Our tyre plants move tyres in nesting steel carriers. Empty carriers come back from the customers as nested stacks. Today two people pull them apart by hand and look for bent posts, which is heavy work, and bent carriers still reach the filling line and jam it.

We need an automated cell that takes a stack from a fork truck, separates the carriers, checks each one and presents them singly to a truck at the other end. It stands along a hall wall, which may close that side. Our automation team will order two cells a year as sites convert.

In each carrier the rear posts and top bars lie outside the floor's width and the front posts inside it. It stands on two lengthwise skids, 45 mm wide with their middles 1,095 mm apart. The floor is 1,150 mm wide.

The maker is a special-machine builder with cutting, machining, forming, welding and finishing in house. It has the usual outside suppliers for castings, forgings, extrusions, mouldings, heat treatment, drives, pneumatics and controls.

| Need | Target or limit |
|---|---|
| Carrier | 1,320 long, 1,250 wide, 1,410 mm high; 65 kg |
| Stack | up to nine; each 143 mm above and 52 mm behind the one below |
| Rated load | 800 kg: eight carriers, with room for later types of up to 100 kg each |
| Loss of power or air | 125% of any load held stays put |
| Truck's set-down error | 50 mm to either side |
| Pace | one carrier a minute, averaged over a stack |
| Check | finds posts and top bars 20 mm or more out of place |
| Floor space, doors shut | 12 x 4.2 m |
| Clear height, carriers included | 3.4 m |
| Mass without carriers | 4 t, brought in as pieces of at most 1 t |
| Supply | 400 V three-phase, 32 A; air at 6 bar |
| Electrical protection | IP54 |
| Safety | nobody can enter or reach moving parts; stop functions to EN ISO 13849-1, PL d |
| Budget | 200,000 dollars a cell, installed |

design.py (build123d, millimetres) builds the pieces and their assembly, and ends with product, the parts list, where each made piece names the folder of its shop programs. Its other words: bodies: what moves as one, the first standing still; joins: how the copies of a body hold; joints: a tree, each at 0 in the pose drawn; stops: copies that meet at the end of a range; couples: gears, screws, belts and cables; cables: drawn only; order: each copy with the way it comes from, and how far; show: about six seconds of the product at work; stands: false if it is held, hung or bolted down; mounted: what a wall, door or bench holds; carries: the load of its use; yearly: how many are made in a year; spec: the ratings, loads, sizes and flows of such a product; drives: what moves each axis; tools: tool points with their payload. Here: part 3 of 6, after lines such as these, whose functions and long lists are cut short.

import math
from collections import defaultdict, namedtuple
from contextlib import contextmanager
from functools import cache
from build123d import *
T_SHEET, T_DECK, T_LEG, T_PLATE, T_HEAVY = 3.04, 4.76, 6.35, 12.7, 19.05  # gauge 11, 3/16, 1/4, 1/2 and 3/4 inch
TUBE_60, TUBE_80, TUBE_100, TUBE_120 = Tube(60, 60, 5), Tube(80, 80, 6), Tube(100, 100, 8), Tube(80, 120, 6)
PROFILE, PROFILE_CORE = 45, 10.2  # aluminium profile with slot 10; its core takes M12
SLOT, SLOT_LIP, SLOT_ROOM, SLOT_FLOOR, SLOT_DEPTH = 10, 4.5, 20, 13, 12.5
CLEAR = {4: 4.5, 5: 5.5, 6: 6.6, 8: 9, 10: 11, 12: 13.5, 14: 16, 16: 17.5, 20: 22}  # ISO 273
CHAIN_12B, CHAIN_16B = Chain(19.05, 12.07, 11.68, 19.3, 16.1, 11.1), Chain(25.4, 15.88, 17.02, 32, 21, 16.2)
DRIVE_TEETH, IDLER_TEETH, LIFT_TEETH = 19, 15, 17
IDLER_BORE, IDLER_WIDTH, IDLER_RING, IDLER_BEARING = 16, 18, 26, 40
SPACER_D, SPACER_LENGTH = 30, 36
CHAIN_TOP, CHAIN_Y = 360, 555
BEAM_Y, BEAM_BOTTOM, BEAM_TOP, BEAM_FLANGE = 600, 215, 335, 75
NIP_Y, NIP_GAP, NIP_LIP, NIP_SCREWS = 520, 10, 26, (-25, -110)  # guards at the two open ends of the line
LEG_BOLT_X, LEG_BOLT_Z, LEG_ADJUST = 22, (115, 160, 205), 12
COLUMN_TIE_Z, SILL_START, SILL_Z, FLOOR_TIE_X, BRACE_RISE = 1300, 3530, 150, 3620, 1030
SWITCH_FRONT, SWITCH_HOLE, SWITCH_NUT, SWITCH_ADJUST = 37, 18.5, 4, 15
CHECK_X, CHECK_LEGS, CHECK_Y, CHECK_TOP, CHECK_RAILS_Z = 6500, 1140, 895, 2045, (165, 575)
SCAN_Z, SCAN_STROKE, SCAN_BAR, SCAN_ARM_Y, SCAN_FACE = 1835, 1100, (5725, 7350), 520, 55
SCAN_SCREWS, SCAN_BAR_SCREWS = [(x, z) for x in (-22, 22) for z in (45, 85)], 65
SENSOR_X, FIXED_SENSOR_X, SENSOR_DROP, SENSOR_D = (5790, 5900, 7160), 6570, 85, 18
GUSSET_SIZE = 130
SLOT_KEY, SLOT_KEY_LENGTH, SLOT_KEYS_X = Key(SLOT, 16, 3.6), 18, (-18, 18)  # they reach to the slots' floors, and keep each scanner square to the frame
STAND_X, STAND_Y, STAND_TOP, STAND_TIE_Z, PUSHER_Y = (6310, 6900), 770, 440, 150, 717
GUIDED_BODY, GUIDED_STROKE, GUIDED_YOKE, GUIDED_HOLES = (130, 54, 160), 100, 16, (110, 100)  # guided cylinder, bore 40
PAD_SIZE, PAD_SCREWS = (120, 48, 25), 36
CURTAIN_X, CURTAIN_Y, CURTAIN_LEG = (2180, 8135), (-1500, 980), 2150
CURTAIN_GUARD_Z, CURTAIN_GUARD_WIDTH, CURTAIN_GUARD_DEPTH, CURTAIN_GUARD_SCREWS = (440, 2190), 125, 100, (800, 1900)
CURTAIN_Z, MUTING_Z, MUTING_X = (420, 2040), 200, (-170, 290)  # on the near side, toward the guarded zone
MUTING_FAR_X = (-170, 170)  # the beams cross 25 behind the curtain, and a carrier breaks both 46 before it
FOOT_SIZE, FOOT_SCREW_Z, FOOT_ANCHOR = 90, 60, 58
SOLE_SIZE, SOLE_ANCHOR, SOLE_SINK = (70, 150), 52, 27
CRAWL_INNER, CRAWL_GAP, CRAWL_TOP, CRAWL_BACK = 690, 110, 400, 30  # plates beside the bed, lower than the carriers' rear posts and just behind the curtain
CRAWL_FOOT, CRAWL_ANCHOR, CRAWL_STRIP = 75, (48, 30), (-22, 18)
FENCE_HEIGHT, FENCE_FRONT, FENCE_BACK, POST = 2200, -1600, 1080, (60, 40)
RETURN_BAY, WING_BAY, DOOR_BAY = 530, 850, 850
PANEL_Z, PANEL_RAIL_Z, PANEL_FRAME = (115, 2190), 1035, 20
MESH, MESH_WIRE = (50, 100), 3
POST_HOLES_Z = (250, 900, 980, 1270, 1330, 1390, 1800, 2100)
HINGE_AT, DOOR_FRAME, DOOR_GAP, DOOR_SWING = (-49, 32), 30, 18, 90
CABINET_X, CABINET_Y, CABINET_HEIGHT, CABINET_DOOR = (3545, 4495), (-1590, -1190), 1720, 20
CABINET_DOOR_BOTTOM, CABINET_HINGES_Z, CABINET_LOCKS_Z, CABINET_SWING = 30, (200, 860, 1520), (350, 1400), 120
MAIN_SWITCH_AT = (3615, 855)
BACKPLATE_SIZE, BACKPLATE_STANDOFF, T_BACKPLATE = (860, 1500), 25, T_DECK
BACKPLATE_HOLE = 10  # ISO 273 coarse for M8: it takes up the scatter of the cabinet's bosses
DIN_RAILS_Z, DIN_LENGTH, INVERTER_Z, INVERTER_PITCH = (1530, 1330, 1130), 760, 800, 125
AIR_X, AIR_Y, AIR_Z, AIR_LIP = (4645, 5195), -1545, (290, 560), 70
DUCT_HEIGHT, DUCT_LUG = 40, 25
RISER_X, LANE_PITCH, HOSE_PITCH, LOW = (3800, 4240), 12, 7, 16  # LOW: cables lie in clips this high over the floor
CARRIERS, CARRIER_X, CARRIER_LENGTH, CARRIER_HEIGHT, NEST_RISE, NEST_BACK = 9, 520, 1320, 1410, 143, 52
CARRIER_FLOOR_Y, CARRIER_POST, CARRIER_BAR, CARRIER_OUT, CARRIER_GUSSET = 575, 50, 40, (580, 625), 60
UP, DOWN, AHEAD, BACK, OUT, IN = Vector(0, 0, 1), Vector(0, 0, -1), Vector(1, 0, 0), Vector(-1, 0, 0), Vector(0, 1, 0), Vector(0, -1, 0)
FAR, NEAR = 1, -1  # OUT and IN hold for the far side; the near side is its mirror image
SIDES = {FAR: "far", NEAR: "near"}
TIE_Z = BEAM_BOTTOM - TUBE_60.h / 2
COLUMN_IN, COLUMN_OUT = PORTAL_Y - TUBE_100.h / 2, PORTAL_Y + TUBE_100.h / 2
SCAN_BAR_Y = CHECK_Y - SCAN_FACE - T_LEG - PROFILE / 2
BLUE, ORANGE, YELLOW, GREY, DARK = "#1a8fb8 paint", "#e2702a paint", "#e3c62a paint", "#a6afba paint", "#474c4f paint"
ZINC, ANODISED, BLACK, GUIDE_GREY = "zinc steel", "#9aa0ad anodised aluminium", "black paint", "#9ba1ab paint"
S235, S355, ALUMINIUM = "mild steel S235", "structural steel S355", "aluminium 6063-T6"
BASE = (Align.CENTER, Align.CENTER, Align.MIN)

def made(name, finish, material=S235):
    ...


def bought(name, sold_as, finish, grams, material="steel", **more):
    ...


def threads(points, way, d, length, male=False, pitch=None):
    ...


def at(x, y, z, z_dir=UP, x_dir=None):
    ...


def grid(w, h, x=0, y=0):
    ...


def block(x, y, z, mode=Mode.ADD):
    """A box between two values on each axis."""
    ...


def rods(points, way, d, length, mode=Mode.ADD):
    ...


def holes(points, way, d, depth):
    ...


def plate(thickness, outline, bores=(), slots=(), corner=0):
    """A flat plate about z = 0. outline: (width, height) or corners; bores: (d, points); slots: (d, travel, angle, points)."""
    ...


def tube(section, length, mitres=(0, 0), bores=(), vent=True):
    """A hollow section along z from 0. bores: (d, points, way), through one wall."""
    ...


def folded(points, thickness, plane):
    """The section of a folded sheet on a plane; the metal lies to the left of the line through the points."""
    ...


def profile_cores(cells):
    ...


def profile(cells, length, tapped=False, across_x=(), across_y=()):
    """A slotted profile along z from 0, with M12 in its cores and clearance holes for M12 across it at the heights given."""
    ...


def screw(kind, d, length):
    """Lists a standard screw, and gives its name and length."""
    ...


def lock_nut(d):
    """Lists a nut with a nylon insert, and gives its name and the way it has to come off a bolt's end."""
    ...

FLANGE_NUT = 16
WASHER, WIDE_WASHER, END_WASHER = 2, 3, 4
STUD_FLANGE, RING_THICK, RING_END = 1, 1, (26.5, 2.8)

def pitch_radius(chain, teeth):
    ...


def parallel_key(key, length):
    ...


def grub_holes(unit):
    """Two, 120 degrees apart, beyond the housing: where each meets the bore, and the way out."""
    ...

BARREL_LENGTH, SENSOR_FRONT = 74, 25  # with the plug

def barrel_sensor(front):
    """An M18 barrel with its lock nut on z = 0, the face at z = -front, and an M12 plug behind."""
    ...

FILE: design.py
# ======================================================================================================================
# Carriers
# ======================================================================================================================

@bought("Tyre carrier", "nesting steel tyre carrier 1320 x 1250 x 1410, the user's", BLUE, 65000, prop=True)
def make_tyre_carrier():
    """Rear posts and top bars lie outside the floor's width and the front posts inside it, so that carriers nest."""
    edge, skid, top = CARRIER_FLOOR_Y, 60, (CARRIER_HEIGHT - CARRIER_BAR, CARRIER_HEIGHT)
    front = (CARRIER_LENGTH - CARRIER_POST, CARRIER_LENGTH)
    with BuildPart() as part:
        block((0, CARRIER_LENGTH), (-edge, edge), (skid, NEST_RISE))
        block((40, CARRIER_LENGTH - 40), (skid - edge, edge - skid), (skid, NEST_RISE - 3), Mode.SUBTRACT)
        for y in (-300, 300):
            block((0, 40), (y - 80, y + 80), (skid + 10, NEST_RISE - 15), Mode.SUBTRACT)  # fork pockets
        with BuildSketch(Plane.XY.offset(NEST_RISE)):
            with Locations(*[(150 + 100 * i + 50 * (j % 2), side * (130 + 85 * j)) for i in range(10) for j in range(5) for side in SIDES]):
                Circle(14)
        extrude(amount=-3, mode=Mode.SUBTRACT)
        for side in SIDES:
            out = [side * y for y in CARRIER_OUT]
            block((0, CARRIER_LENGTH), (side * (edge - skid + 10), side * (edge - 5)), (0, skid))
            block((0, CARRIER_POST), out, (skid, CARRIER_HEIGHT))
            block((0, CARRIER_POST), (side * edge, out[0]), (skid, NEST_RISE))
            block((0, CARRIER_LENGTH), out, top)
            with BuildSketch(Plane.XZ.offset(-out[0])):
                Polygon((CARRIER_POST, top[0] - CARRIER_GUSSET), (CARRIER_POST + CARRIER_GUSSET, top[0]), (CARRIER_POST, top[0]), align=None)
            extrude(amount=out[0] - out[1])
            block(front, (side * (edge - skid), side * edge), (NEST_RISE, CARRIER_HEIGHT))
        block(front, (-CARRIER_OUT[1], CARRIER_OUT[1]), top)
    return part.part


# ======================================================================================================================
# Checking station
# ======================================================================================================================

CHECK_RAIL_LENGTH = CHECK_LEGS - 2 * PROFILE
CHECK_TOP_RAIL_Z, CHECK_CROSS_Z = CHECK_TOP - PROFILE, CHECK_TOP - PROFILE / 2
CHECK_BOLTS_Z = (*CHECK_RAILS_Z, CHECK_CROSS_Z - PROFILE)
SCANNER_Z = (CHECK_RAILS_Z[1] + PROFILE / 2, CHECK_TOP - 2 * PROFILE)
SCAN_ARM_LENGTH = round(SCAN_BAR_Y - PROFILE / 2 - SCAN_ARM_Y)
GUIDED_SCREWS = grid(*GUIDED_HOLES, y=-GUIDED_BODY[2] / 2)


@made("Frame leg", ANODISED, ALUMINIUM)
def make_frame_leg():
    return profile(2, CHECK_TOP, across_x=CHECK_BOLTS_Z, across_y=[CHECK_CROSS_Z])


@made("Frame top rail", ANODISED, ALUMINIUM)
def make_frame_top_rail():
    return profile(2, CHECK_RAIL_LENGTH, tapped=True, across_x=[CHECK_RAIL_LENGTH / 2])


@made("Frame rail", ANODISED, ALUMINIUM)
def make_frame_rail():
    return profile(1, CHECK_RAIL_LENGTH, tapped=True, across_x=[CHECK_RAIL_LENGTH / 2])


@made("Frame cross rail", ANODISED, ALUMINIUM)
def make_frame_cross_rail():
    return profile(1, 2 * CHECK_Y - PROFILE, tapped=True)


@made("Frame gusset", BLUE)
def make_frame_gusset():
    """From the point where the leg's and the cross rail's middles meet."""
    e, far = PROFILE / 2, GUSSET_SIZE - PROFILE / 2
    return plate(T_LEG, [(e, e), (-far, e), (-far, -e), (-e, -far), (e, -far)], [(CLEAR[12], [(0, -PROFILE)]), (CLEAR[8], [(-80, 0)])], corner=4)


@bought("Profile cap", "cover cap for profile 45 x 90, with two pegs", "black plastic", 18, "PA6")
def make_profile_cap():
    with BuildPart() as part:
        with BuildSketch():
            RectangleRounded(2 * PROFILE, PROFILE, 3)
        extrude(amount=4)
        rods([(*core, 0) for core in profile_cores(2)], DOWN, PROFILE_CORE + 0.2, 10)  # the pegs' crush ribs stand 0.3 proud; they are drawn as a round
    return part.part


@made("Foot angle", ZINC)
def make_foot_angle():
    with BuildPart() as part:
        extrude(folded([(0, FOOT_SIZE), (0, 0), (FOOT_SIZE, 0)], T_LEG, Plane.YZ.offset(-PROFILE / 2)), amount=PROFILE, dir=AHEAD)
        holes([(0, 0, FOOT_SCREW_Z)], OUT, CLEAR[8], T_LEG)
        holes([(0, FOOT_ANCHOR, 0)], UP, CLEAR[12], T_LEG)
    return part.part


@made("Sole plate", ZINC, S355)
def make_sole_plate():
    """Screwed from below into the core of a profile that stands free; its underside is its top here."""
    with BuildPart() as part:
        add(plate(T_PLATE, SOLE_SIZE, [(CLEAR[12], [(0, -SOLE_ANCHOR), (0, SOLE_ANCHOR)])], corner=8))
        with Locations((0, 0, T_PLATE / 2)):
            CounterSinkHole(CLEAR[12] / 2, SOLE_SINK / 2, counter_sink_angle=90)
    return part.part


RODLESS = f"guided rodless air cylinder 32 x {SCAN_STROKE}, 483 N at 6 bar, with pilot check valves and position sensor"
RODLESS_BODY, RODLESS_SLIDE = 60, 200


@bought("Scanner cylinder", RODLESS, ANODISED, 7800, "aluminium", threads=threads([(0, 0, SCANNER_Z[0])], UP, 12, 24) + threads([(0, 0, SCANNER_Z[1])], DOWN, 12, 24))
def make_scanner_cylinder():
    """The slide runs on its -y side, between the end caps; each cap has a thread and two key seats."""
    w = RODLESS_BODY / 2
    with BuildPart() as part:
        block((-w, w), (-w, w), SCANNER_Z)
        for k in (-1, 1):
            block((k * (w - 5), k * w), (-20, -10), SCANNER_Z, Mode.SUBTRACT)  # guide grooves
        for z in ((SCANNER_Z[0], SCAN_Z - SCAN_STROKE - RODLESS_SLIDE / 2), (SCAN_Z + RODLESS_SLIDE / 2, SCANNER_Z[1])):
            block((-w, w), (-w - 15, w), z)
        for z, way in zip(SCANNER_Z, (UP, DOWN)):
            holes([(0, 0, z)], way, 12, 24)
            for x in SLOT_KEYS_X:
                block((x - SLOT_KEY_LENGTH / 2, x + SLOT_KEY_LENGTH / 2), (-SLOT_KEY.w / 2, SLOT_KEY.w / 2), (z, z + way.Z * SLOT_KEY.depth), Mode.SUBTRACT)
    return part.part


@bought("Slot key", f"key steel DIN6880 16 x 10, {SLOT_KEY_LENGTH} long, steel C45", "steel", 23)
def make_slot_key():
    return parallel_key(SLOT_KEY, SLOT_KEY_LENGTH)


@bought("Scanner slide", RODLESS, ANODISED, 1500, "aluminium", threads=threads([(x, -SCAN_FACE, SCAN_Z + z) for x, z in SCAN_SCREWS], OUT, 8, 16))
def make_scanner_slide():
    w, z = RODLESS_BODY / 2 + 0.05, (SCAN_Z - RODLESS_SLIDE / 2, SCAN_Z + RODLESS_SLIDE / 2)
    with BuildPart() as part:
        block((-w - 10, w + 10), (-SCAN_FACE, -10.05), z)
        block((-w, w), (-w, -19.95), z, Mode.SUBTRACT)
        block((5 - w, w - 5), (-w, 0), z, Mode.SUBTRACT)
        holes([(x, -SCAN_FACE, SCAN_Z + z) for x, z in SCAN_SCREWS], OUT, 8, 16)
    return part.part


@made("Scanner plate", ORANGE, S355)
def make_scanner_plate():
    w, top = SCAN_BAR_SCREWS + 18, SCAN_SCREWS[-1][1] + 18
    return plate(T_LEG, [(-w, -25), (w, -25), (w, 25), (40, top), (-40, top), (-w, 25)], [(CLEAR[8], [(-SCAN_BAR_SCREWS, 0), (SCAN_BAR_SCREWS, 0), *SCAN_SCREWS])], corner=5)


@made("Sensor bar", ANODISED, ALUMINIUM)
def make_sensor_bar():
    length = SCAN_BAR[1] - SCAN_BAR[0]
    return profile(1, length, across_x=[length - PROFILE / 2])


@made("Sensor arm", ANODISED, ALUMINIUM)
def make_sensor_arm():
    return profile(1, SCAN_ARM_LENGTH, tapped=True)


@made("Sensor bracket", ORANGE)
def make_sensor_bracket():
    w = PROFILE / 2
    return plate(T_LEG, [(-w, -w), (w, -w), (w, SENSOR_DROP + w), (-w, SENSOR_DROP + w)], [(CLEAR[8], [(0, 0)]), (SENSOR_D, [(0, SENSOR_DROP)])], corner=8)


@made("Energy chain bracket", ORANGE)
def make_energy_chain_bracket():
    return plate(T_LEG, [(-16, -16), (85, -16), (85, 16), (-16, 16)], [(CLEAR[8], [(0, 0)])], corner=5)


@bought("Ultrasonic sensor", "ultrasonic distance sensor M18 x 1, 30 to 400 mm, 24 V, IO-Link, M12 plug", "dark grey plastic", 65, "brass", threads=threads([(0, 0, 0)], DOWN, SENSOR_D, SENSOR_FRONT, True, 1))
def make_ultrasonic_sensor():
    return barrel_sensor(SENSOR_FRONT)


GUIDED = f"guided air cylinder 40 x {GUIDED_STROKE}, 754 N at 6 bar, with two reed switches"
GUIDED_RODS, GUIDED_CAP = [(-36, 0), (36, 0)], 20


@bought("Guided cylinder", GUIDED, "#596068 anodised aluminium", 2300, "aluminium")
def make_guided_cylinder():
    w, d, h = GUIDED_BODY
    with BuildPart() as part:
        block((-w / 2, w / 2), (-d / 2, d / 2), (-h, 0))
        chamfer(part.edges().filter_by(Axis.Z), 2)
        holes([(*p, 0) for p in GUIDED_RODS], DOWN, 20.06, h)
        holes([(0, 0, 0)], DOWN, 16.06, GUIDED_CAP)
        holes([(0, 0, -GUIDED_CAP)], DOWN, 40, h - 2 * GUIDED_CAP)
        holes([(x, -d / 2, z) for x, z in GUIDED_SCREWS], OUT, CLEAR[8], d)
    return part.part


@bought("Guided yoke", GUIDED, "bright steel", 1700, threads=threads([(k * PAD_SCREWS, 0, GUIDED_YOKE) for k in (-1, 1)], DOWN, 8, 14))
def make_guided_yoke():
    h = GUIDED_BODY[2]
    with BuildPart() as part:
        block((-PAD_SIZE[0] / 2, PAD_SIZE[0] / 2), (-PAD_SIZE[1] / 2, PAD_SIZE[1] / 2), (2, GUIDED_YOKE))
        rods([(*p, 2) for p in GUIDED_RODS], DOWN, 20, h)
        rods([(0, 0, 2)], DOWN, 16, h - GUIDED_CAP)
        rods([(0, 0, GUIDED_CAP - h)], UP, 39.9, h - 2 * GUIDED_CAP - GUIDED_STROKE)
        holes([(k * PAD_SCREWS, 0, GUIDED_YOKE) for k in (-1, 1)], DOWN, 8, 14)
    return part.part


PAD_SINK, PAD_SINK_D = 10, 15


@made("Pad", ANODISED, "aluminium 6061-T6")
def make_pad():
    with BuildPart() as part:
        Box(*PAD_SIZE, align=BASE)
        fillet(part.edges().filter_by(Axis.Z), 8)
        with Locations(*[(k * PAD_SCREWS, 0, PAD_SIZE[2]) for k in (-1, 1)]):
            CounterBoreHole(CLEAR[8] / 2, PAD_SINK_D / 2, PAD_SINK)
    return part.part


@made("Cylinder seat", BLUE)
def make_cylinder_seat():
    w, _, h = GUIDED_BODY
    return plate(T_PLATE, [(-w / 2 - 5, -h), (w / 2 + 5, -h), (w / 2 + 5, 0), (-w / 2 - 5, 0)], [(8, GUIDED_SCREWS)], corner=6)


STAND_ANCHOR = 105


@made("Stand foot", BLUE)
def make_stand_foot():
    return plate(T_LEG, [(-52, -55), (52, -55), (52, STAND_ANCHOR + 25), (-52, STAND_ANCHOR + 25)], [(CLEAR[12], [(0, STAND_ANCHOR)])], corner=8)

@made("Stand post", BLUE)
def make_stand_post():
    return tube(TUBE_80, STAND_TOP - T_PLATE - T_LEG)


@made("Stand tie", BLUE)
def make_stand_tie():
    return tube(TUBE_60, 2 * STAND_Y - TUBE_80.h)


# ======================================================================================================================
# Light curtains
# ======================================================================================================================

CURTAIN_SCREWS_Z = (CURTAIN_Z[0] + 15, CURTAIN_Z[1] - 15)


@made("Curtain leg", ANODISED, ALUMINIUM)
def make_curtain_leg():
    return profile(1, CURTAIN_LEG - T_PLATE, tapped=True)


@made("Curtain guard", BLUE)
def make_curtain_guard():
    """A channel that opens toward -y, with the leg's back on y = 0."""
    w, depth = CURTAIN_GUARD_WIDTH / 2 - T_SHEET, CURTAIN_GUARD_DEPTH
    with BuildPart() as part:
        extrude(folded([(-w, -depth), (-w, 0), (w, 0), (w, -depth)], T_SHEET, Plane.XY.offset(CURTAIN_GUARD_Z[0])), amount=CURTAIN_GUARD_Z[1] - CURTAIN_GUARD_Z[0], dir=UP)
        holes([(0, 0, z) for z in CURTAIN_GUARD_SCREWS], OUT, CLEAR[8], T_SHEET)
    return part.part


def crawl_ends(side):
    """From the bed's middle, the inner and outer ends of the plate beside it."""
    return CRAWL_INNER, abs(CURTAIN_Y[side == FAR]) - CRAWL_GAP


def crawl_guard(side):
    """An angle on the floor that shuts the way in under the curtain's lowest beam; its foot points into the guarded zone."""
    inner, outer = crawl_ends(side)
    half = (outer - inner) / 2
    with BuildPart() as part:
        extrude(folded([(0, CRAWL_TOP), (0, 0), (CRAWL_FOOT, 0)], T_LEG, Plane.YZ.offset(-half)), amount=2 * half, dir=AHEAD)
        holes([(k * (half - CRAWL_ANCHOR[1]), CRAWL_ANCHOR[0], 0) for k in (-1, 1)], UP, CLEAR[12], T_LEG)
    return part.part


@made("Crawl guard far", BLUE)
def make_crawl_guard_far():
    return crawl_guard(FAR)


@made("Crawl guard near", BLUE)
def make_crawl_guard_near():
    return crawl_guard(NEAR)


@made("Crawl strip", BLUE)
def make_crawl_strip():
    """Hangs under the bed's beams, down to the height of the fence's lower edge; its screws lie on y = 0."""
    (back, edge), half = CRAWL_STRIP, BEAM_Y - 5
    with BuildPart() as part:
        extrude(folded([(edge, 0), (back, 0), (back, PANEL_Z[0] - BEAM_BOTTOM)], T_SHEET, Plane.YZ.offset(-half)), amount=2 * half, dir=AHEAD)
        holes([(k * CHAIN_Y, 0, 0) for k in (-1, 1)], DOWN, CLEAR[6], T_SHEET)
    return part.part


def curtain_bar():
    """Its back lies on y = 0 and it looks toward -y."""
    with BuildPart() as part:
        block((-16, 16), (-T_LEG, 0), CURTAIN_Z)
        block((-17, 17), (-40, 0), (CURTAIN_Z[0] + 35, CURTAIN_Z[1] - 35))
        block((-9, 9), (-40, -38), (CURTAIN_Z[0] + 60, CURTAIN_Z[1] - 60), Mode.SUBTRACT)  # window
        holes([(0, 0, z) for z in CURTAIN_SCREWS_Z], IN, CLEAR[8], T_LEG)
    return part.part


@bought("Curtain sender", "safety light curtain type 4, sender, 1500 high, 30 mm resolution, 24 V", "#8a6a22 paint", 2100, "aluminium")
def make_curtain_sender():
    return curtain_bar()


@bought("Curtain receiver", "safety light curtain type 4, receiver, 1500 high, 30 mm resolution, 24 V, two OSSD outputs", "#8a6a22 paint", 2100, "aluminium")
def make_curtain_receiver():
    return curtain_bar()


MUTING_SET, MUTING_Y, MUTING_RISE = "muting arm set with two photo-eyes or reflectors, 24 V, for crossed beams", -18, 240


def muting_arm(spots):
    with BuildPart() as part:
        block((-35, 35), (-T_LEG, 0), (-35, 35))
        block((-45, 45), (-30, 0), (12, 35))
        rods([(spots[0] - 150, MUTING_Y, 24)], AHEAD, 10, spots[1] - spots[0] + 300)
        for x in spots:
            block((x - 14, x + 14), (MUTING_Y - 22, MUTING_Y + 10), (8, 40))
        rods([(x, MUTING_Y - 12, 0) for x in spots], UP, 10, MUTING_RISE)
        holes([(0, 0, -15)], IN, CLEAR[8], T_LEG)
    return part.part


@bought("Muting arm right", MUTING_SET, "#3a3d42 steel", 900)
def make_muting_arm_right():
    return muting_arm(MUTING_X)


@bought("Muting arm left", MUTING_SET, "#3a3d42 steel", 900)
def make_muting_arm_left():
    return muting_arm(sorted(-x for x in MUTING_X))


@bought("Muting arm far", MUTING_SET, "#3a3d42 steel", 900)
def make_muting_arm_far():
    return muting_arm(MUTING_FAR_X)


@bought("Muting sensor", MUTING_SET, "#1f7fa8 plastic", 110, "ABS")
def make_muting_sensor():
    with BuildPart() as part:
        block((-22, 22), (-25, 20), (0, 60))
        chamfer(part.edges().filter_by(Axis.X).group_by(Axis.Z)[-1], 8)
    return part.part


# ======================================================================================================================
# Fence
# ======================================================================================================================

POST_FACES = [(Vector(k * POST[0] / 2, 0, 0), BACK * k) for k in (-1, 1)] + [(Vector(0, k * POST[1] / 2, 0), IN * k) for k in (-1, 1)]
POST_ANCHORS, POST_NUT = [(0, -48), (0, 48)], 16
POST_THREADS = [t for face, way in POST_FACES for t in threads([face + UP * z for z in POST_HOLES_Z], way, 8, POST_NUT)]


@bought("Fence post", "machine guard post 60 x 40 x 2200 with foot and M8 inserts", YELLOW, 6000, threads=POST_THREADS)
def make_fence_post():
    with BuildPart() as part:
        with BuildSketch():
            RectangleRounded(*POST, 4)
            RectangleRounded(POST[0] - 3, POST[1] - 3, 2.5, mode=Mode.SUBTRACT)
        extrude(amount=FENCE_HEIGHT - 10)
        with BuildSketch():
            RectangleRounded(90, 140, 8)
            with Locations(*POST_ANCHORS):
                Circle(CLEAR[12] / 2, mode=Mode.SUBTRACT)
        extrude(amount=T_LEG)
        for face, way in POST_FACES:
            rods([face + UP * z for z in POST_HOLES_Z], way, 11, POST_NUT)
            holes([face + UP * z for z in POST_HOLES_Z], way, 8, POST_NUT)
    return part.part


@bought("Post cap", "tube end plug for tube 60 x 40 x 1.5", "light grey plastic", 15, "HDPE")
def make_post_cap():
    with BuildPart() as part:
        with BuildSketch():
            RectangleRounded(*POST, 4)
        extrude(amount=10)
        with BuildSketch():
            RectangleRounded(POST[0] - 3, POST[1] - 3, 2.5)
        extrude(amount=-15)  # its barbed ribs are drawn as they lie in the tube
    return part.part


def panel_screws_z(bottom):
    return (min(z for z in POST_HOLES_Z if z > bottom), POST_HOLES_Z[-1])


def mesh_panel(width, bottom=PANEL_Z[0], rail=PANEL_RAIL_Z):
    """Welded wire in a frame of square tube, along x from the first post's face."""
    f, top, back = PANEL_FRAME, PANEL_Z[1], MESH_WIRE / 2 + 0.2 - PANEL_FRAME / 2
    with BuildPart() as part:
        block((0, width), (-f / 2, f / 2), (bottom, top))
        for z in ((bottom + f, rail - f / 2), (rail + f / 2, top - f)):
            block((f, width - f), (-f, f), z, Mode.SUBTRACT)
        holes([(0, 0, z) for z in panel_screws_z(bottom)], AHEAD, CLEAR[8], width)
        count = (width - 2 * f) // MESH[0]
        rods([(width / 2 + (k - (count - 1) / 2) * MESH[0], back, bottom + f / 2) for k in range(count)], UP, MESH_WIRE, top - bottom - f)
        heights = [z for z in range(rail % MESH[1], top - 2 * f, MESH[1]) if z > bottom + 2 * f and z != rail and all(abs(z - s) > 12 for s in panel_screws_z(bottom))]
        rods([(f / 2, back + MESH_WIRE + 0.1, z) for z in heights], AHEAD, MESH_WIRE, width - f)
    return part.part


def panel(width, bottom=PANEL_Z[0], rail=PANEL_RAIL_Z):
    """Lists a panel, and gives its name."""
    name, height = f"Mesh panel {width}", PANEL_Z[1] - bottom
    grams = round(0.7 * (3 * width + 2 * height) + 0.00167 * width * height, -2)
    bought(name, f"machine guard mesh panel {width} x {height}, wire 3, openings 50 x 100", BLACK, grams)(lambda: mesh_panel(width, bottom, rail))
    return name


DOOR, DOOR_WIDTH = "hinged machine guard door with polycarbonate panes, hinges, handle and coded actuator", DOOR_BAY - POST[1] / 2
HINGE_Z, LOCK_Z = (POST_HOLES_Z[0], POST_HOLES_Z[-1]), POST_HOLES_Z[2]
DOOR_FACE = -POST[0] / 2


def door_openings():
    return [((POST[1] / 2 + DOOR_GAP + DOOR_FRAME, DOOR_WIDTH - DOOR_GAP - DOOR_FRAME), z) for z in ((PANEL_Z[0] + DOOR_FRAME, LOCK_Z - 10), (LOCK_Z + 10, PANEL_Z[1] - 40 - DOOR_FRAME))]


@bought("Door leaf", DOOR, "#b4b6b8 paint", 7000)
def make_door_leaf():
    """From the hinge post's middle. A finger on each knuckle ends the swing; the handle's case laps on the other post, and holds the interlock's actuator."""
    x, y = HINGE_AT
    with BuildPart() as part:
        block((DOOR_FACE, DOOR_FACE + DOOR_FRAME), (POST[1] / 2 + DOOR_GAP, DOOR_WIDTH - DOOR_GAP), (PANEL_Z[0], PANEL_Z[1] - 40))
        for across, z in door_openings():
            block((DOOR_FACE, DOOR_FACE + DOOR_FRAME), across, z, Mode.SUBTRACT)
        for z in HINGE_Z:
            knuckle, finger = (z + 15.1, z + 44.9), DOOR_FACE - 6 - x
            rods([(x, y, knuckle[0])], UP, 20, knuckle[1] - knuckle[0])
            block((x - 28, x - 16), (y - finger, y), knuckle)
            block((x - 28, x), (y - 5, y + 5), knuckle)
            block((x - 4, x + 4), (y, y + 28), knuckle)
            block((x, DOOR_FACE), (y + 14, y + 28), knuckle)
            holes([(x, y, z)], UP, 10.1, 60)
        block((DOOR_FACE - 45, DOOR_FACE), (DOOR_WIDTH - 130, DOOR_BAY + 15), (LOCK_Z - 35, LOCK_Z + 45))
        block((DOOR_FACE - 42, DOOR_FACE - 12), (DOOR_BAY - 15, DOOR_BAY + 15), (POST_HOLES_Z[1] - BOX_RISE + 4, LOCK_Z))
        rods([(DOOR_FACE - 45, DOOR_WIDTH - 80, LOCK_Z)], BACK, 20, 40)
        rods([(DOOR_FACE - 80, DOOR_WIDTH - 68, LOCK_Z)], IN, 22, 120)
    return part.part


def door_pane(opening):
    with BuildPart() as part:
        block((DOOR_FACE + 13, DOOR_FACE + 17), *opening)
    return part.part


@bought("Lower door pane", DOOR, "clear", 2800, "PC")
def make_lower_door_pane():
    return door_pane(door_openings()[0])


@bought("Upper door pane", DOOR, "clear", 3800, "PC")
def make_upper_door_pane():
    return door_pane(door_openings()[1])


@bought("Door hinge", DOOR, ZINC, 160)
def make_door_hinge():
    x, y = HINGE_AT
    with BuildPart() as part:
        block((DOOR_FACE - 6, DOOR_FACE), (-18, 18), (-20, 45))
        block((x - 8, DOOR_FACE), (12, 18), (-5, 15))
        block((x - 8, x + 8), (12, y + 8), (-5, 15))
        rods([(x, y, 15)], UP, 10, 30)
        rods([(x, y, 45)], UP, 18, 4)
        holes([(DOOR_FACE, 0, 0)], BACK, CLEAR[8], 6)
    return part.part


LINTEL_Z = POST_HOLES_Z[-1]


@bought("Door lintel", f"machine guard door lintel 60 x 40 x {DOOR_BAY - POST[1]}, with end tabs", YELLOW, 2100)
def make_door_lintel():
    ends = (POST[1] / 2, DOOR_WIDTH)
    with BuildPart() as part:
        block((-POST[0] / 2, POST[0] / 2), ends, (FENCE_HEIGHT - 45, FENCE_HEIGHT - 5))
        for y, way in zip(ends, (OUT, IN)):
            block((-12, 12), (y, y + 4 * way.Y), (LINTEL_Z - 15, FENCE_HEIGHT - 45))
            holes([(0, y, LINTEL_Z)], way, CLEAR[8], 4)
    return part.part


def post_box(size, rise):
    """A case on a tab that is screwed to a post: the back lies on z = 0, the screw at the origin, and the case begins at y = rise."""
    w, h, depth = size
    way = math.copysign(1, rise)
    with BuildSketch(mode=Mode.PRIVATE) as case:
        with Locations((0, rise + way * h / 2)):
            RectangleRounded(w, h, 6)
    extrude(case.sketch, amount=depth)
    block((-12, 12), (-12 * way, rise), (0, 4))
    holes([(0, 0, 0)], UP, CLEAR[8], 4)


STOP_STATION = "emergency stop button 24 V, 2 NC, in a yellow box with a post tab"
BOX_RISE, STOP_BOX, INTERLOCK_BOX = 14, (68, 68, 53), (44, 120, 44)


@bought("Emergency stop box", STOP_STATION, "#eef02a plastic", 150, "PC")
def make_emergency_stop_box():
    with BuildPart() as part:
        post_box(STOP_BOX, BOX_RISE)
    return part.part


@bought("Emergency stop button", STOP_STATION, "red plastic", 30, "PA6")
def make_emergency_stop_button():
    with BuildPart() as part:
        rods([(0, BOX_RISE + STOP_BOX[1] / 2, STOP_BOX[2])], UP, 26, 20)
        rods([(0, BOX_RISE + STOP_BOX[1] / 2, STOP_BOX[2] + 20)], UP, 40, 14)
        fillet(part.edges().sort_by(Axis.Z)[-1], 6)
    return part.part


@bought("Request box", "control station with three lit push buttons, 24 V: request entry, reset, start", "black plastic", 320, "PC")
def make_request_box():
    with BuildPart() as part:
        post_box((68, 130, 53), BOX_RISE)
        rods([(0, y, 53) for y in (40, 79, 118)], UP, 28, 10)
    return part.part


@bought("Door interlock", "guard locking switch, RFID coded, 24 V, two OSSD outputs, escape release", "red plastic", 480, "PA6-GF30")
def make_door_interlock():
    with BuildPart() as part:
        post_box(INTERLOCK_BOX, -BOX_RISE)
    return part.part


@bought("Junction box", "M12 junction box, 24 V, for a light curtain's sender and its muting sensors", "#9aa0a6 plastic", 160, "PA6-GF30")
def make_junction_box():
    with BuildPart() as part:
        post_box((50, 50, 30), BOX_RISE)
    return part.part


TOWER_D, TOWER_TIER = 70, 60
TOWER_FOUR, TOWER_TWO = "signal tower 70, 24 V LED, four tiers, on a foot", "signal tower 70, 24 V LED, two tiers, on a post bracket"
TOWER_FOUR_BASE, TOWER_TWO_BASE, TOWER_REACH, TOWER_SCREWS = 150, 230, 65, [(0, -45), (0, 45)]


@bought("Cabinet tower base", TOWER_FOUR, "#7b8184 plastic", 260, "PC")
def make_cabinet_tower_base():
    with BuildPart() as part:
        with BuildSketch():
            SlotOverall(115, 50, rotation=90)
            with Locations(*TOWER_SCREWS):
                Circle(CLEAR[8] / 2, mode=Mode.SUBTRACT)
        extrude(amount=4)
        rods([(0, 0, 0)], UP, 25, 50)
        rods([(0, 0, 50)], UP, TOWER_D - 6, TOWER_FOUR_BASE - 50)
    return part.part


@bought("Post tower base", TOWER_TWO, "#7b8184 plastic", 380, "PC")
def make_post_tower_base():
    with BuildPart() as part:
        block((0, 4), (-18, 18), (-15, 70))
        block((0, TOWER_REACH + 25), (-25, 25), (60, 70))
        rods([(TOWER_REACH, 0, 70)], UP, 20, 80)
        rods([(TOWER_REACH, 0, 150)], UP, TOWER_D - 6, TOWER_TWO_BASE - 150)
        holes([(0, 0, 0)], AHEAD, CLEAR[8], 4)
    return part.part


def tier(name, tower, colour):
    """Lists a lamp tier, and gives its name."""
    @bought(name, tower, f"{colour} plastic", 75, "PC")
    def make_tier():
        with BuildPart() as part:
            Cylinder(TOWER_D / 2, TOWER_TIER, align=BASE)
            fillet(part.edges().sort_by(Axis.Z)[-1], 4)
        return part.part
    return name


# ======================================================================================================================
# Cabinet and air unit
# ======================================================================================================================

CABINET_MIDDLE, CABINET_WALL = sum(CABINET_X) / 2, 2
CABINET_FRONT = CABINET_Y[0] + CABINET_DOOR
BACKPLATE_Z = CABINET_HEIGHT / 2 + 30
BACKPLATE_Y = CABINET_Y[1] - BACKPLATE_STANDOFF - T_BACKPLATE  # its front face
BACKPLATE_SCREWS = grid(BACKPLATE_SIZE[0] - 40, BACKPLATE_SIZE[1] - 40, y=BACKPLATE_Z)
CABINET_TOWER = (CABINET_X[1] - 60, CABINET_Y[1] - 70)
MAINS_AT, CABINET_HINGE = (CABINET_X[0] + 75, CABINET_Y[0] + 208), (CABINET_X[1] + 8, CABINET_Y[0] - 8)
MAIN_SWITCH_SIZE, MAIN_SWITCH_SCREWS, HANDLE_SCREWS = (50, 80, 70), (-48, 48), (-24, 24)
INVERTER_X, INVERTER_SIZE = [(k - 2.2) * INVERTER_PITCH for k in range(5)], (105, 270, 215)
RESISTOR_X = INVERTER_X[-1] + INVERTER_PITCH
UNIT_SCREWS = [(0, k * (INVERTER_SIZE[1] / 2 + 12)) for k in (-1, 1)]
DIN_SCREWS = (15 - DIN_LENGTH / 2, DIN_LENGTH / 2 - 15)
TERMINALS_Z = 330
VENTS_Y, VENTS_Z, VENT_OPENING, VENT_SCREWS = sum(CABINET_Y) / 2, (300, 1500), 125, (-80, 80)  # fan below, outlet above
ENCLOSURE = "sheet steel control cabinet 950 x 1720 x 400, IP54, with hinge blocks, earth stud and foam-lipped cable gate"
CABINET_ANCHORS = [(x, y) for x in (CABINET_X[0] + 130, CABINET_X[1] - 130) for y in (CABINET_FRONT + 60, CABINET_Y[1] - 100)]
GLAND_Z, EARTH_STUD, WALL_EARTH, DOOR_EARTH = 14, 15, Vector(CABINET_X[0] + CABINET_WALL, CABINET_FRONT + 90, 520), Vector(CABINET_X[1] - 120, CABINET_Y[0] + CABINET_WALL, 520)
CABINET_THREADS = (threads([(CABINET_MIDDLE + x, BACKPLATE_Y + T_BACKPLATE, z) for x, z in BACKPLATE_SCREWS], OUT, 8, 20)
                   + threads([(CABINET_TOWER[0] + x, CABINET_TOWER[1] + y, CABINET_HEIGHT) for x, y in TOWER_SCREWS], DOWN, 8, 14)
                   + threads([(CABINET_X[1], VENTS_Y + y, z) for y in VENT_SCREWS for z in VENTS_Z], BACK, 8, 14))
KNUCKLE_D, KNUCKLE_HALF, HINGE_HALF, HINGE_PIN = 14, 15, 30, 6


@bought("Cabinet", ENCLOSURE, GREY, 78000, threads=CABINET_THREADS + threads([(*MAINS_AT, GLAND_Z)], DOWN, 25, GLAND_Z, pitch=1.5))
def make_cabinet():
    (left, right), back, t = CABINET_X, CABINET_Y[1], CABINET_WALL
    with BuildPart() as part:
        block(CABINET_X, (CABINET_FRONT, back), (0, CABINET_HEIGHT))
        block((left + t, right - t), (CABINET_FRONT + 20, back - t), (t, CABINET_HEIGHT - t), Mode.SUBTRACT)
        block((left + 30, right - 30), (CABINET_FRONT, back - t), (100, CABINET_HEIGHT - 30), Mode.SUBTRACT)
        block(RISER_X, (back - t, back), (t, DUCT_HEIGHT - t), Mode.SUBTRACT)  # the foam lips that close this gate round the cables are left off
        rods([(*p, 0) for p in CABINET_ANCHORS], UP, 50, T_LEG)
        holes([(*p, 0) for p in CABINET_ANCHORS], UP, CLEAR[12], T_LEG)
        rods([(*MAINS_AT, 0)], UP, 50, GLAND_Z)
        holes([(*MAINS_AT, 0)], UP, 25, GLAND_Z)
        rods([WALL_EARTH], AHEAD, 6, EARTH_STUD)
        holes([(*CABINET_TOWER, CABINET_HEIGHT - t)], UP, 22, t)
        holes([(right, VENTS_Y, z) for z in VENTS_Z], BACK, VENT_OPENING, t)
        for thread in CABINET_THREADS:
            start, end = Vector(thread["from"]), Vector(thread["to"])
            rods([start], (end - start).normalized(), 16, (end - start).length + 4)
            holes([start], (end - start).normalized(), 8, (end - start).length)
        x, y = CABINET_HINGE
        for z in CABINET_HINGES_Z:
            ends = (z - HINGE_HALF, z + HINGE_HALF)
            block((right, x + 6), (CABINET_FRONT + 1, CABINET_FRONT + 30), ends)
            block((x - 6, x + 6), (y, CABINET_FRONT + 1), ends)
            rods([(x, y, ends[0])], UP, KNUCKLE_D, 2 * HINGE_HALF)
            block((x - 9, x + 9), (y - 9, y + 9), (z - KNUCKLE_HALF - 0.1, z + KNUCKLE_HALF + 0.1), Mode.SUBTRACT)
            holes([(x, y, ends[0])], UP, HINGE_PIN, 2 * HINGE_HALF)
    return part.part


@bought("Cabinet door", "hinged front door for the control cabinet, with foamed seal, two quarter-turn locks and earth stud", GREY, 27000)
def make_cabinet_door():
    """A finger on each knuckle ends the swing. The locks' tongues are left off."""
    (x, y), (left, right), face = CABINET_HINGE, CABINET_X, CABINET_Y[0]
    with BuildPart() as part:
        block(CABINET_X, (face, CABINET_FRONT), (CABINET_DOOR_BOTTOM, CABINET_HEIGHT))
        chamfer(part.faces().sort_by(Axis.Y)[0].edges(), 2)
        block((left + 30, right - 30), (face + CABINET_WALL, CABINET_FRONT), (CABINET_DOOR_BOTTOM + 30, CABINET_HEIGHT - 30), Mode.SUBTRACT)
        rods([DOOR_EARTH], OUT, 6, EARTH_STUD)
        for z in CABINET_HINGES_Z:
            ends = (z - KNUCKLE_HALF, z + KNUCKLE_HALF)
            block((right - 30, x), (y - 4, y + 4), ends)
            block((right - 30, right - 5), (y, face), ends)
            rods([(x, y, ends[0])], UP, KNUCKLE_D, 2 * KNUCKLE_HALF)
            with BuildSketch(Plane(Pos(x, y, ends[0]) * Rot(0, 0, -CABINET_SWING))):
                Polygon((0, -4), (12, -4), (12, 18), (6, 18), (6, 4), (0, 4), align=None)
            extrude(amount=2 * KNUCKLE_HALF)
            holes([(x, y, ends[0])], UP, HINGE_PIN + 0.1, 2 * KNUCKLE_HALF)
        locks = [(left + 48, face - 4, z) for z in CABINET_LOCKS_Z]
        rods(locks, OUT, 28, 22)
        holes(locks, OUT, 14, 8)
        holes([(MAIN_SWITCH_AT[0], face, MAIN_SWITCH_AT[1])], OUT, 22.5, CABINET_WALL)
        holes([(MAIN_SWITCH_AT[0], face, MAIN_SWITCH_AT[1] + z) for z in HANDLE_SCREWS], OUT, CLEAR[4], CABINET_WALL)
    return part.part


@bought("Cabinet hinge pin", "hinge pin 6 x 60 for the control cabinet, with head, knurled under it", ZINC, 15)
def make_cabinet_hinge_pin():
    with BuildPart() as part:
        rods([(0, 0, 0)], UP, 10, 3)
        rods([(0, 0, 0)], DOWN, HINGE_PIN, 2 * HINGE_HALF)
        rods([(0, 0, 0)], DOWN, HINGE_PIN + 0.06, 10)
    return part.part


@bought("Mains gland", "cable gland M25 x 1.5, cable 9 to 17 mm, nylon, IP68", "light grey plastic", 20, "PA6", threads=threads([(0, 0, 0)], DOWN, 25, 9, True, 1.5))
def make_mains_gland():
    with BuildPart() as part:
        rods([(0, 0, -9)], UP, 25, 39)
        for z, height in ((0, 7), (12, 12)):
            with BuildSketch(Plane.XY.offset(z)):
                RegularPolygon(15, 6, major_radius=False)
            extrude(amount=height)
        holes([(0, 0, -9)], UP, 16, 39)
    return part.part


FAN_DEPTH = 60


def louvre(depth):
    """A grille on the wall's outside, z = 0, with its duct reaching in."""
    with BuildPart() as part:
        with BuildSketch():
            RectangleRounded(VENT_SCREWS[1] - VENT_SCREWS[0] + 25, 150, 8)
            with GridLocations(0, 14, 1, 6):
                Rectangle(80, 8, mode=Mode.SUBTRACT)
        extrude(amount=4)
        rods([(0, 0, 0)], DOWN, VENT_OPENING - 1, depth)
        holes([(0, 0, 0)], DOWN, VENT_OPENING - 8, depth)
        holes([(x, 0, 0) for x in VENT_SCREWS], UP, CLEAR[8], 4)
    return part.part


@bought("Filter fan", "filter fan 24 V 7 W, 55 m3/h, IP54", "#a6afba plastic", 800, "ABS V0")
def make_filter_fan():
    return louvre(FAN_DEPTH)


@bought("Outlet filter", "outlet filter for a filter fan, IP54", "#a6afba plastic", 250, "ABS V0")
def make_outlet_filter():
    return louvre(20)


@made("Backplate", ZINC, "galvanised steel DX51D")
def make_backplate():
    tapped = [(x + u, INVERTER_Z + v) for x in (*INVERTER_X, RESISTOR_X) for u, v in UNIT_SCREWS] + [(x, z) for x in DIN_SCREWS for z in (*DIN_RAILS_Z, TERMINALS_Z)]
    tapped += [(MAIN_SWITCH_AT[0] - CABINET_MIDDLE, MAIN_SWITCH_AT[1] + z) for z in MAIN_SWITCH_SCREWS]
    return plate(T_BACKPLATE, BACKPLATE_SIZE, [(BACKPLATE_HOLE, [(x, z - BACKPLATE_Z) for x, z in BACKPLATE_SCREWS]), (4, [(x, z - BACKPLATE_Z) for x, z in tapped])], corner=10)


@bought("DIN rail", f"top-hat rail EN 60715, 35 x 7.5, {DIN_LENGTH} long", ZINC, 260)
def make_din_rail():
    ends = (-DIN_LENGTH / 2, DIN_LENGTH / 2)
    with BuildPart() as part:
        block(ends, (-13.5, 13.5), (0, 7.5))
        block(ends, (-17.5, 17.5), (6.5, 7.5))
        block(ends, (-12.5, 12.5), (1, 7.5), Mode.SUBTRACT)
        holes([(x, 0, 0) for x in DIN_SCREWS], UP, CLEAR[4], 1)
    return part.part


RAIL_UNITS = {}


def rail_unit(name, sold_as, finish, grams, size, poles):
    """Lists a unit that clips on a top-hat rail, with a row of terminals above and below; gives its name and width."""
    w, h, depth = RAIL_UNITS[name] = size

    @bought(name, sold_as + ", with its spring clip for a top-hat rail", finish, grams, "PC V0")
    def make_rail_unit():
        with BuildPart() as part:
            block((-w / 2, w / 2), (-h / 2, h / 2), (3, 0.7 * depth))
            block((-w / 2, w / 2), (-h / 4, h / 4), (3, depth))
            block((-w, w), (-17.5, 17.5), (6.5, 7.5), Mode.SUBTRACT)
            block((-w, w), (-15, 15), (0, 7.5), Mode.SUBTRACT)
            holes([(((k + 0.5) / poles - 0.5) * w, y, 0.7 * depth) for k in range(poles) for y in (-0.4 * h, 0.4 * h)], DOWN, 6, 6)
        return part.part
    return name, w


def drive_case(depth):
    w, h, _ = INVERTER_SIZE
    with BuildPart() as part:
        block((-w / 2, w / 2), (-h / 2 - 22, h / 2 + 22), (0, 3))
        block((-w / 2, w / 2), (-h / 2, h / 2), (0, depth))
        for x in range(-40, 41, 16):
            block((x - 4, x + 4), (-h / 2, h / 2), (10, 50), Mode.SUBTRACT)  # air ways between the fins
        block((-30, 30), (30, 110), (depth - 3, depth), Mode.SUBTRACT)
        holes([(*p, 0) for p in UNIT_SCREWS], UP, CLEAR[4], 3)
    return part.part


@bought("Conveyor inverter", "frequency inverter 400 V 0.75 kW, 2.4 A, safe torque off", "dark grey plastic", 2000, "PC-ABS V0")
def make_conveyor_inverter():
    return drive_case(160)


@bought("Lift inverter", "hoist inverter 400 V 4 kW, 9.5 A, with fan, encoder input, brake relay and chopper, safe torque off", "dark grey plastic", 3500, "PC-ABS V0")
def make_lift_inverter():
    return drive_case(INVERTER_SIZE[2])


@bought("Braking resistor", "braking resistor 68 ohm 1.2 kW with thermal switch", ZINC, 3000)
def make_braking_resistor():
    return drive_case(90)


@bought("Main switch", "main switch 400 V 32 A, 3-pole, for a backplate, with terminal covers and extension shaft", "dark grey plastic", 450, "PC V0")
def make_main_switch():
    w, h, depth = MAIN_SWITCH_SIZE
    with BuildPart() as part:
        block((-w / 2, w / 2), (-h / 2, h / 2), (0, depth))
        block((-12, 12), (MAIN_SWITCH_SCREWS[0] - 8, MAIN_SWITCH_SCREWS[1] + 8), (0, 3))
        block((-3, 3), (-3, 3), (depth, BACKPLATE_Y - CABINET_Y[0] - 8))
        holes([(0, y, 0) for y in MAIN_SWITCH_SCREWS], UP, CLEAR[4], 3)
    return part.part


@bought("Isolator handle", "door coupling handle for a 6 mm shaft, IP65: it takes three padlocks, and holds the door shut while it is on", "#6f767d plastic", 120, "PA6",
        threads=threads([(0, y, 0) for y in HANDLE_SCREWS], UP, 4, 8))
def make_isolator_handle():
    """The door's face lies on z = 0; the coupling behind it finds the shaft as the door shuts. Its jaws are left off."""
    with BuildPart() as part:
        with BuildSketch():
            RectangleRounded(65, 65, 6)
        extrude(amount=10)
        rods([(0, 0, 10)], UP, 50, 8)
        block((-7, 7), (-32, 32), (10, 34))
        rods([(0, 0, 0)], DOWN, 22, CABINET_DOOR)
        holes([(0, 0, -CABINET_DOOR)], UP, 12, CABINET_DOOR - 4)
        holes([(0, y, 0) for y in HANDLE_SCREWS], UP, 4, 8)
        holes([(-7, y, 26) for y in (-20, 0, 20)], AHEAD, 7, 14)
    return part.part


@made("Air unit leg", ANODISED, ALUMINIUM)
def make_air_unit_leg():
    return profile(1, AIR_Z[1] - T_PLATE, tapped=True)


AIR_SCREWS_Z = (PANEL_Z[0] + 45, AIR_Z[1] - 40)
AIR_MIDDLE, AIR_HALF = sum(AIR_X) / 2, (AIR_X[1] - AIR_X[0]) / 2
VALVES_X, VALVES_Z, VALVE_SCREWS = 90, sum(AIR_Z) / 2 + 20, (-135, 135)
SERVICE_X, SERVICE_SCREWS, HOSE_SLOT_Z, HOSE_SLOT = -160, (-70, 70), AIR_Z[0] + 45, (2 * AIR_HALF - 60, 30)


@made("Air panel", BLUE)
def make_air_panel():
    """An angle with its back on y = 0; it reaches down as far as the fence, and leaves the front anchors free."""
    half = AIR_HALF + PROFILE / 2 - 5
    with BuildPart() as part:
        extrude(folded([(0, PANEL_Z[0]), (0, AIR_Z[1]), (-AIR_LIP, AIR_Z[1])], T_SHEET, Plane.YZ.offset(-half)), amount=2 * half, dir=AHEAD)
        holes([(k * AIR_HALF, 0, z) for k in (-1, 1) for z in AIR_SCREWS_Z], IN, CLEAR[8], T_SHEET)
        holes([(x, 0, VALVES_Z) for x in (*(VALVES_X + u for u in VALVE_SCREWS), *(SERVICE_X + u for u in SERVICE_SCREWS))], IN, CLEAR[6], T_SHEET)
        with BuildSketch(Plane.XZ):
            with Locations((0, HOSE_SLOT_Z)):
                SlotOverall(*HOSE_SLOT)  # the hoses pass here
        extrude(amount=T_SHEET, mode=Mode.SUBTRACT)
    return part.part


@bought("Edge grommet", "grommet strip for the edge of 3 mm sheet, EPDM, 1030 long", "black rubber", 35, "rubber EPDM", flexible=True)
def make_edge_grommet():
    """Lines the hose slot; the sheet lies from z = 0 to its thickness."""
    with BuildPart() as part:
        for z, height, grow, mode in ((-1.5, T_SHEET + 3, 0, Mode.ADD), (-1.5, 1.5, 3, Mode.ADD), (T_SHEET, 1.5, 3, Mode.ADD), (-1.5, T_SHEET + 3, -3, Mode.SUBTRACT)):
            with BuildSketch(Plane.XY.offset(z)):
                SlotOverall(HOSE_SLOT[0] + grow, HOSE_SLOT[1] + grow)
            extrude(amount=height, mode=mode)
    return part.part


@bought("Valve terminal", "valve terminal, six 5/3 valves 24 V 1 W, fieldbus node with 24 inputs, 6 bar", "#55585b plastic", 2400, "aluminium")
def make_valve_terminal():
    with BuildPart() as part:
        block((VALVE_SCREWS[0] - 10, VALVE_SCREWS[1] + 10), (-60, 80), (0, 3))
        block((-120, 120), (-60, 80), (0, 35))
        for k in range(6):
            block((-60 + 30 * k, -33 + 30 * k), (-55, 75), (35, 62))
        block((-118, -66), (-55, 75), (35, 62))
        holes([(x, 0, 0) for x in VALVE_SCREWS], UP, CLEAR[6], 3)
    return part.part


@bought("Air service unit", "air service unit G1/2: lockable valve, filter regulator with gauge, safety exhaust valve 24 V, 6 bar", "#55585b plastic", 1900, "aluminium")
def make_air_service_unit():
    with BuildPart() as part:
        block((SERVICE_SCREWS[0] - 10, SERVICE_SCREWS[1] + 10), (-30, 30), (0, 3))
        block((-58, 58), (-30, 80), (0, 58))
        rods([(-28, -30, 30), (28, -30, 30)], IN, 44, 45)
        rods([(0, 25, 58)], UP, 40, 8)
        holes([(x, 0, 0) for x in SERVICE_SCREWS], UP, CLEAR[6], 3)
    return part.part


def floor_duct(width, length):
    """Lists a tread-on cover for cables, along y from 0, and gives its name."""
    name, w = f"Floor duct {width}", width / 2

    @bought(name, f"steel floor duct {width} x {DUCT_HEIGHT}, {length} long, with fixing lug", "#74777c zinc steel", round(0.016 * (width + 2 * DUCT_HEIGHT) * length, -2))
    def make_floor_duct():
        with BuildPart() as part:
            block((-w - 2, w + 2), (0, length), (0, DUCT_HEIGHT))
            block((-w, w), (0, length), (0, DUCT_HEIGHT - 2), Mode.SUBTRACT)
            block((w, w + DUCT_LUG + 20), (length / 2 - 25, length / 2 + 25), (0, T_LEG))
            holes([(w + DUCT_LUG, length / 2, 0)], UP, CLEAR[12], T_LEG)
        return part.part
    return name


# ======================================================================================================================
# Putting it together: each call notes the copies' places, their body, their joins and their step in the order
# ======================================================================================================================

PLACES, BODIES = defaultdict(list), defaultdict(list, frame=[])
ORDER, JOINS, MOUNTED, JOINTS, STOPS, COUPLES, DRIVES, TOOLS = [], [], [], [], [], [], [], []
OPEN_GROUPS = [ORDER]


def across(v, side):
    return Vector(v[0], side * v[1], v[2]) if isinstance(v, tuple) else Vector(v.X, side * v.Y, v.Z)


def copy_at(piece, place, body="frame", side=FAR, flip="y"):
    """On the near side the place is mirrored; flip is the piece's own axis along which it is symmetric."""
    if side == NEAR:
        p = Plane(place)
        place = Plane(across(p.origin, NEAR), x_dir=across(p.x_dir, NEAR) * (-1 if flip == "x" else 1), z_dir=across(p.z_dir, NEAR) * (-1 if flip == "z" else 1)).location
    PLACES[piece].append(place)
    BODIES[body].append(f"{piece}-{len(PLACES[piece])}")
    return BODIES[body][-1]


def way_in(way, travel, side, aside):
    """aside leads a piece there in a narrow place."""
    return {"from": list(across(way, side)), "travel": travel} if aside is None else {"path": [list(across(move, side)) for move in (way * travel, aside)]}


def step(names, way, travel, side=FAR, aside=None):
    OPEN_GROUPS[-1].append({"put": names, **(way_in(way, travel, side, aside) if OPEN_GROUPS[-1] else {})})


def put(piece, place, way=UP, travel=100, *, body="frame", side=FAR, flip="y", aside=None, weld=(), **joins):
    name = copy_at(piece, place, body, side, flip)
    step([name], way, travel, side, aside)
    JOINS.extend([name, other, how] for how, others in {"weld": weld, **joins}.items() for other in others)  # welds are MAG fillets; earth studs are stud-welded
    return name


def lay(piece, place, way=UP, travel=100, **words):
    """Puts a flat plate."""
    return put(piece, place, way, travel, flip="z", **words)


def unit(parts, place, way, travel=100, side=FAR, flip="y"):
    """Puts the parts (piece, body) of a bought unit in one step."""
    names = [copy_at(piece, place, body, side, flip) for piece, body in parts]
    step(names, way, travel, side)
    return names


def fasten(fastener, points, way, body="frame", side=FAR, aside=None):
    """Screws or nuts that bear at the points and come in from the way given.

    Every thread without a lock nut goes in with medium threadlocker.
    """
    piece, length = fastener
    names = [copy_at(piece, at(*p, way), body, side) for p in points]
    step(names, way, length + 2, side, aside)
    return names


def anchor_down(feet, points, side=FAR, size=("Anchor M12", T_LEG), rise=45, aside=None):
    MOUNTED.extend([*feet, *fasten((size[0], rise), [(*p, size[1]) for p in points], UP, side=side, aside=aside)])


@contextmanager
def group(name, way=UP, travel=100, side=FAR, aside=None):
    """What is put inside is built aside first, and then brought in as one."""
    OPEN_GROUPS.append([])
    yield
    steps = OPEN_GROUPS.pop()
    first = not any("put" in s for s in OPEN_GROUPS[-1])
    OPEN_GROUPS[-1].extend([{"group": name, "steps": steps}, {"put": ["@" + name], **({} if first else way_in(way, travel, side, aside))}])


def joint(name, kind, point, axis, on="frame", side=FAR, **words):
    JOINTS.append({"name": name, "type": kind, "on": on, "moves": name, "at": list(across(point, side)), "axis": list(axis), **words})


def stops(name, ends, pairs):
    STOPS.extend({"joint": name, "at": end, "between": list(pair)} for end, pair in zip(ends, pairs))


def cylinder_axis(name, parts, point, axis, stroke, force, speed, on="frame", side=FAR):
    joint(name, "slide", point, across(axis, side), on, side, range=[0, stroke])
    stops(name, (0, stroke), (parts, parts))
    DRIVES.append({"joint": name, "by": parts, "rated": round(0.8 * force), "peak": force, "speed": speed})


def flat_y(x, y, z):
    """For a plate that stands across Y: its x is X and its y is up."""
    return at(x, y, z, IN)


def flat_x(x, y, z):
    """For a plate that stands across X: its x is Y and its y is up."""
    return at(x, y, z, AHEAD)


def slot_nuts(points, face, along, travel, body="frame", side=FAR):
    """Slides nuts into the slot under the points on a profile's face, the farthest first."""
    for p in sorted(points, key=lambda p: Vector(p).dot(along)):
        put("Slot nut", at(*(Vector(p) - face * SLOT_LIP), face, along), along, travel, body=body, side=side)


def slot_screws(points, face, thickness=T_LEG, body="frame", side=FAR):
    fasten(screw("Button screw", 8, 18 if thickness > 5 else 14), [Vector(p) + face * thickness for p in points], face, body, side)


def core_screws(length, points, face, body="frame", side=FAR):
    """M12 through a profile into the core of another; a wide washer bridges the slot."""
    fasten(("Wide washer", 20), points, face, body, side)
    fasten(screw("Cap screw", 12, length), [Vector(p) + face * WIDE_WASHER for p in points], face, body, side)


ROD_NUTS, EARTHS = ("Rod nut", 35), []
CONVEYOR_RADIUS = pitch_radius(CHAIN_12B, DRIVE_TEETH)
SPEED = 200  # mm a second, conveyors and lift


def fit_leg(x, y, side):
    leg = put("Leg", at(x, y, 0), OUT, side=side, flip="x")
    fasten(("Leg bolt", 20), [(x + k * LEG_BOLT_X, y + T_LEG, z) for k in (-1, 1) for z in LEG_BOLT_Z], OUT, side=side)
    return leg


def fit_earth(point, face):
    """A ring terminal on an earth stud, which is masked when the weldment is painted."""
    put("Ring terminal", at(*(point + face * STUD_FLANGE), face, DOWN), face)
    fasten(lock_nut(6), [point + face * (STUD_FLANGE + RING_THICK)], face)
    EARTHS.append(point + face * (STUD_FLANGE + RING_END[1]) + DOWN * RING_END[0])


def bed_earth(c):
    return Vector(c.ties[0] - TUBE_60.w / 2, 0, TIE_Z)


COLUMN_EARTH = Vector(RISER_X[1] + 100, COLUMN_IN, SILL_Z + 10)


def fit_idler(name, pieces, x, y, z, gap, side, inward, slotted=False):
    """An idler on its spacer; inward is 1 where the plate lies further out than the chain."""
    toward = OUT * inward
    put("Idler spacer", at(*(Vector(x, y, z) + toward * IDLER_WIDTH / 2), toward), -toward, side=side)
    wheel, _ = unit([(pieces[0], name), (pieces[1], "frame")], flat_y(x, side * y, z) * Rot(0, 0, gap), across(-toward, side))
    fasten(screw("Bolt", 16, 90), [Vector(x, y, z) - toward * IDLER_WIDTH / 2], -toward, side=side)
    fastener = ("Flange nut", FLANGE_NUT + 10) if slotted else lock_nut(16)
    fasten(fastener, [Vector(x, y, z) + toward * (IDLER_WIDTH / 2 + SPACER_LENGTH + T_PLATE)], toward, side=side, aside=None if inward > 0 else UP * 100)
    joint(name, "hinge", (x, y, z), OUT, side=side)
    return wheel


def fit_bearing(name, sizes, place, shaft, side):
    """A flanged unit, slid onto its shaft and locked there."""
    unit([(f"{name} bearing housing", "frame"), (f"{name} bearing ring", shaft)], place, OUT, 200, side, "x")
    frame = Plane(place)
    for point, way in grub_holes(sizes):
        fasten(screw("Set screw", sizes.grub, sizes.grub), [frame.from_local_coords(point + way * sizes.grub)], frame.from_local_coords(way) - frame.origin, shaft, side)


def lay_chain(chain):
    OPEN_GROUPS[-1].append({"put": [chain], "in_place": "wound"})  # laid round its wheels open, and closed with a connecting link


def fit_switch(point, way, thickness, side=FAR):
    """A limit switch through a plate, between two nuts; it comes in from the way given."""
    put("Limit switch", at(*point, way), way, SWITCH_FRONT + 2, side=side)
    fasten(("Switch nut", SWITCH_FRONT - thickness), [point - way * thickness], -way, side=side)

def fit_nip_guard(piece, end, outward, side):
    """Slid over a side plate's end, and screwed to its top edge."""
    put(f"{piece} {SIDES[side]}", at(end, 0, 0, UP, outward), outward, 400)
    fasten(screw("Button screw", 5, 12), [(end + outward.X * x, BEAM_Y + T_PLATE / 2, BEAM_TOP + T_SHEET) for x in NIP_SCREWS], UP, side=side)
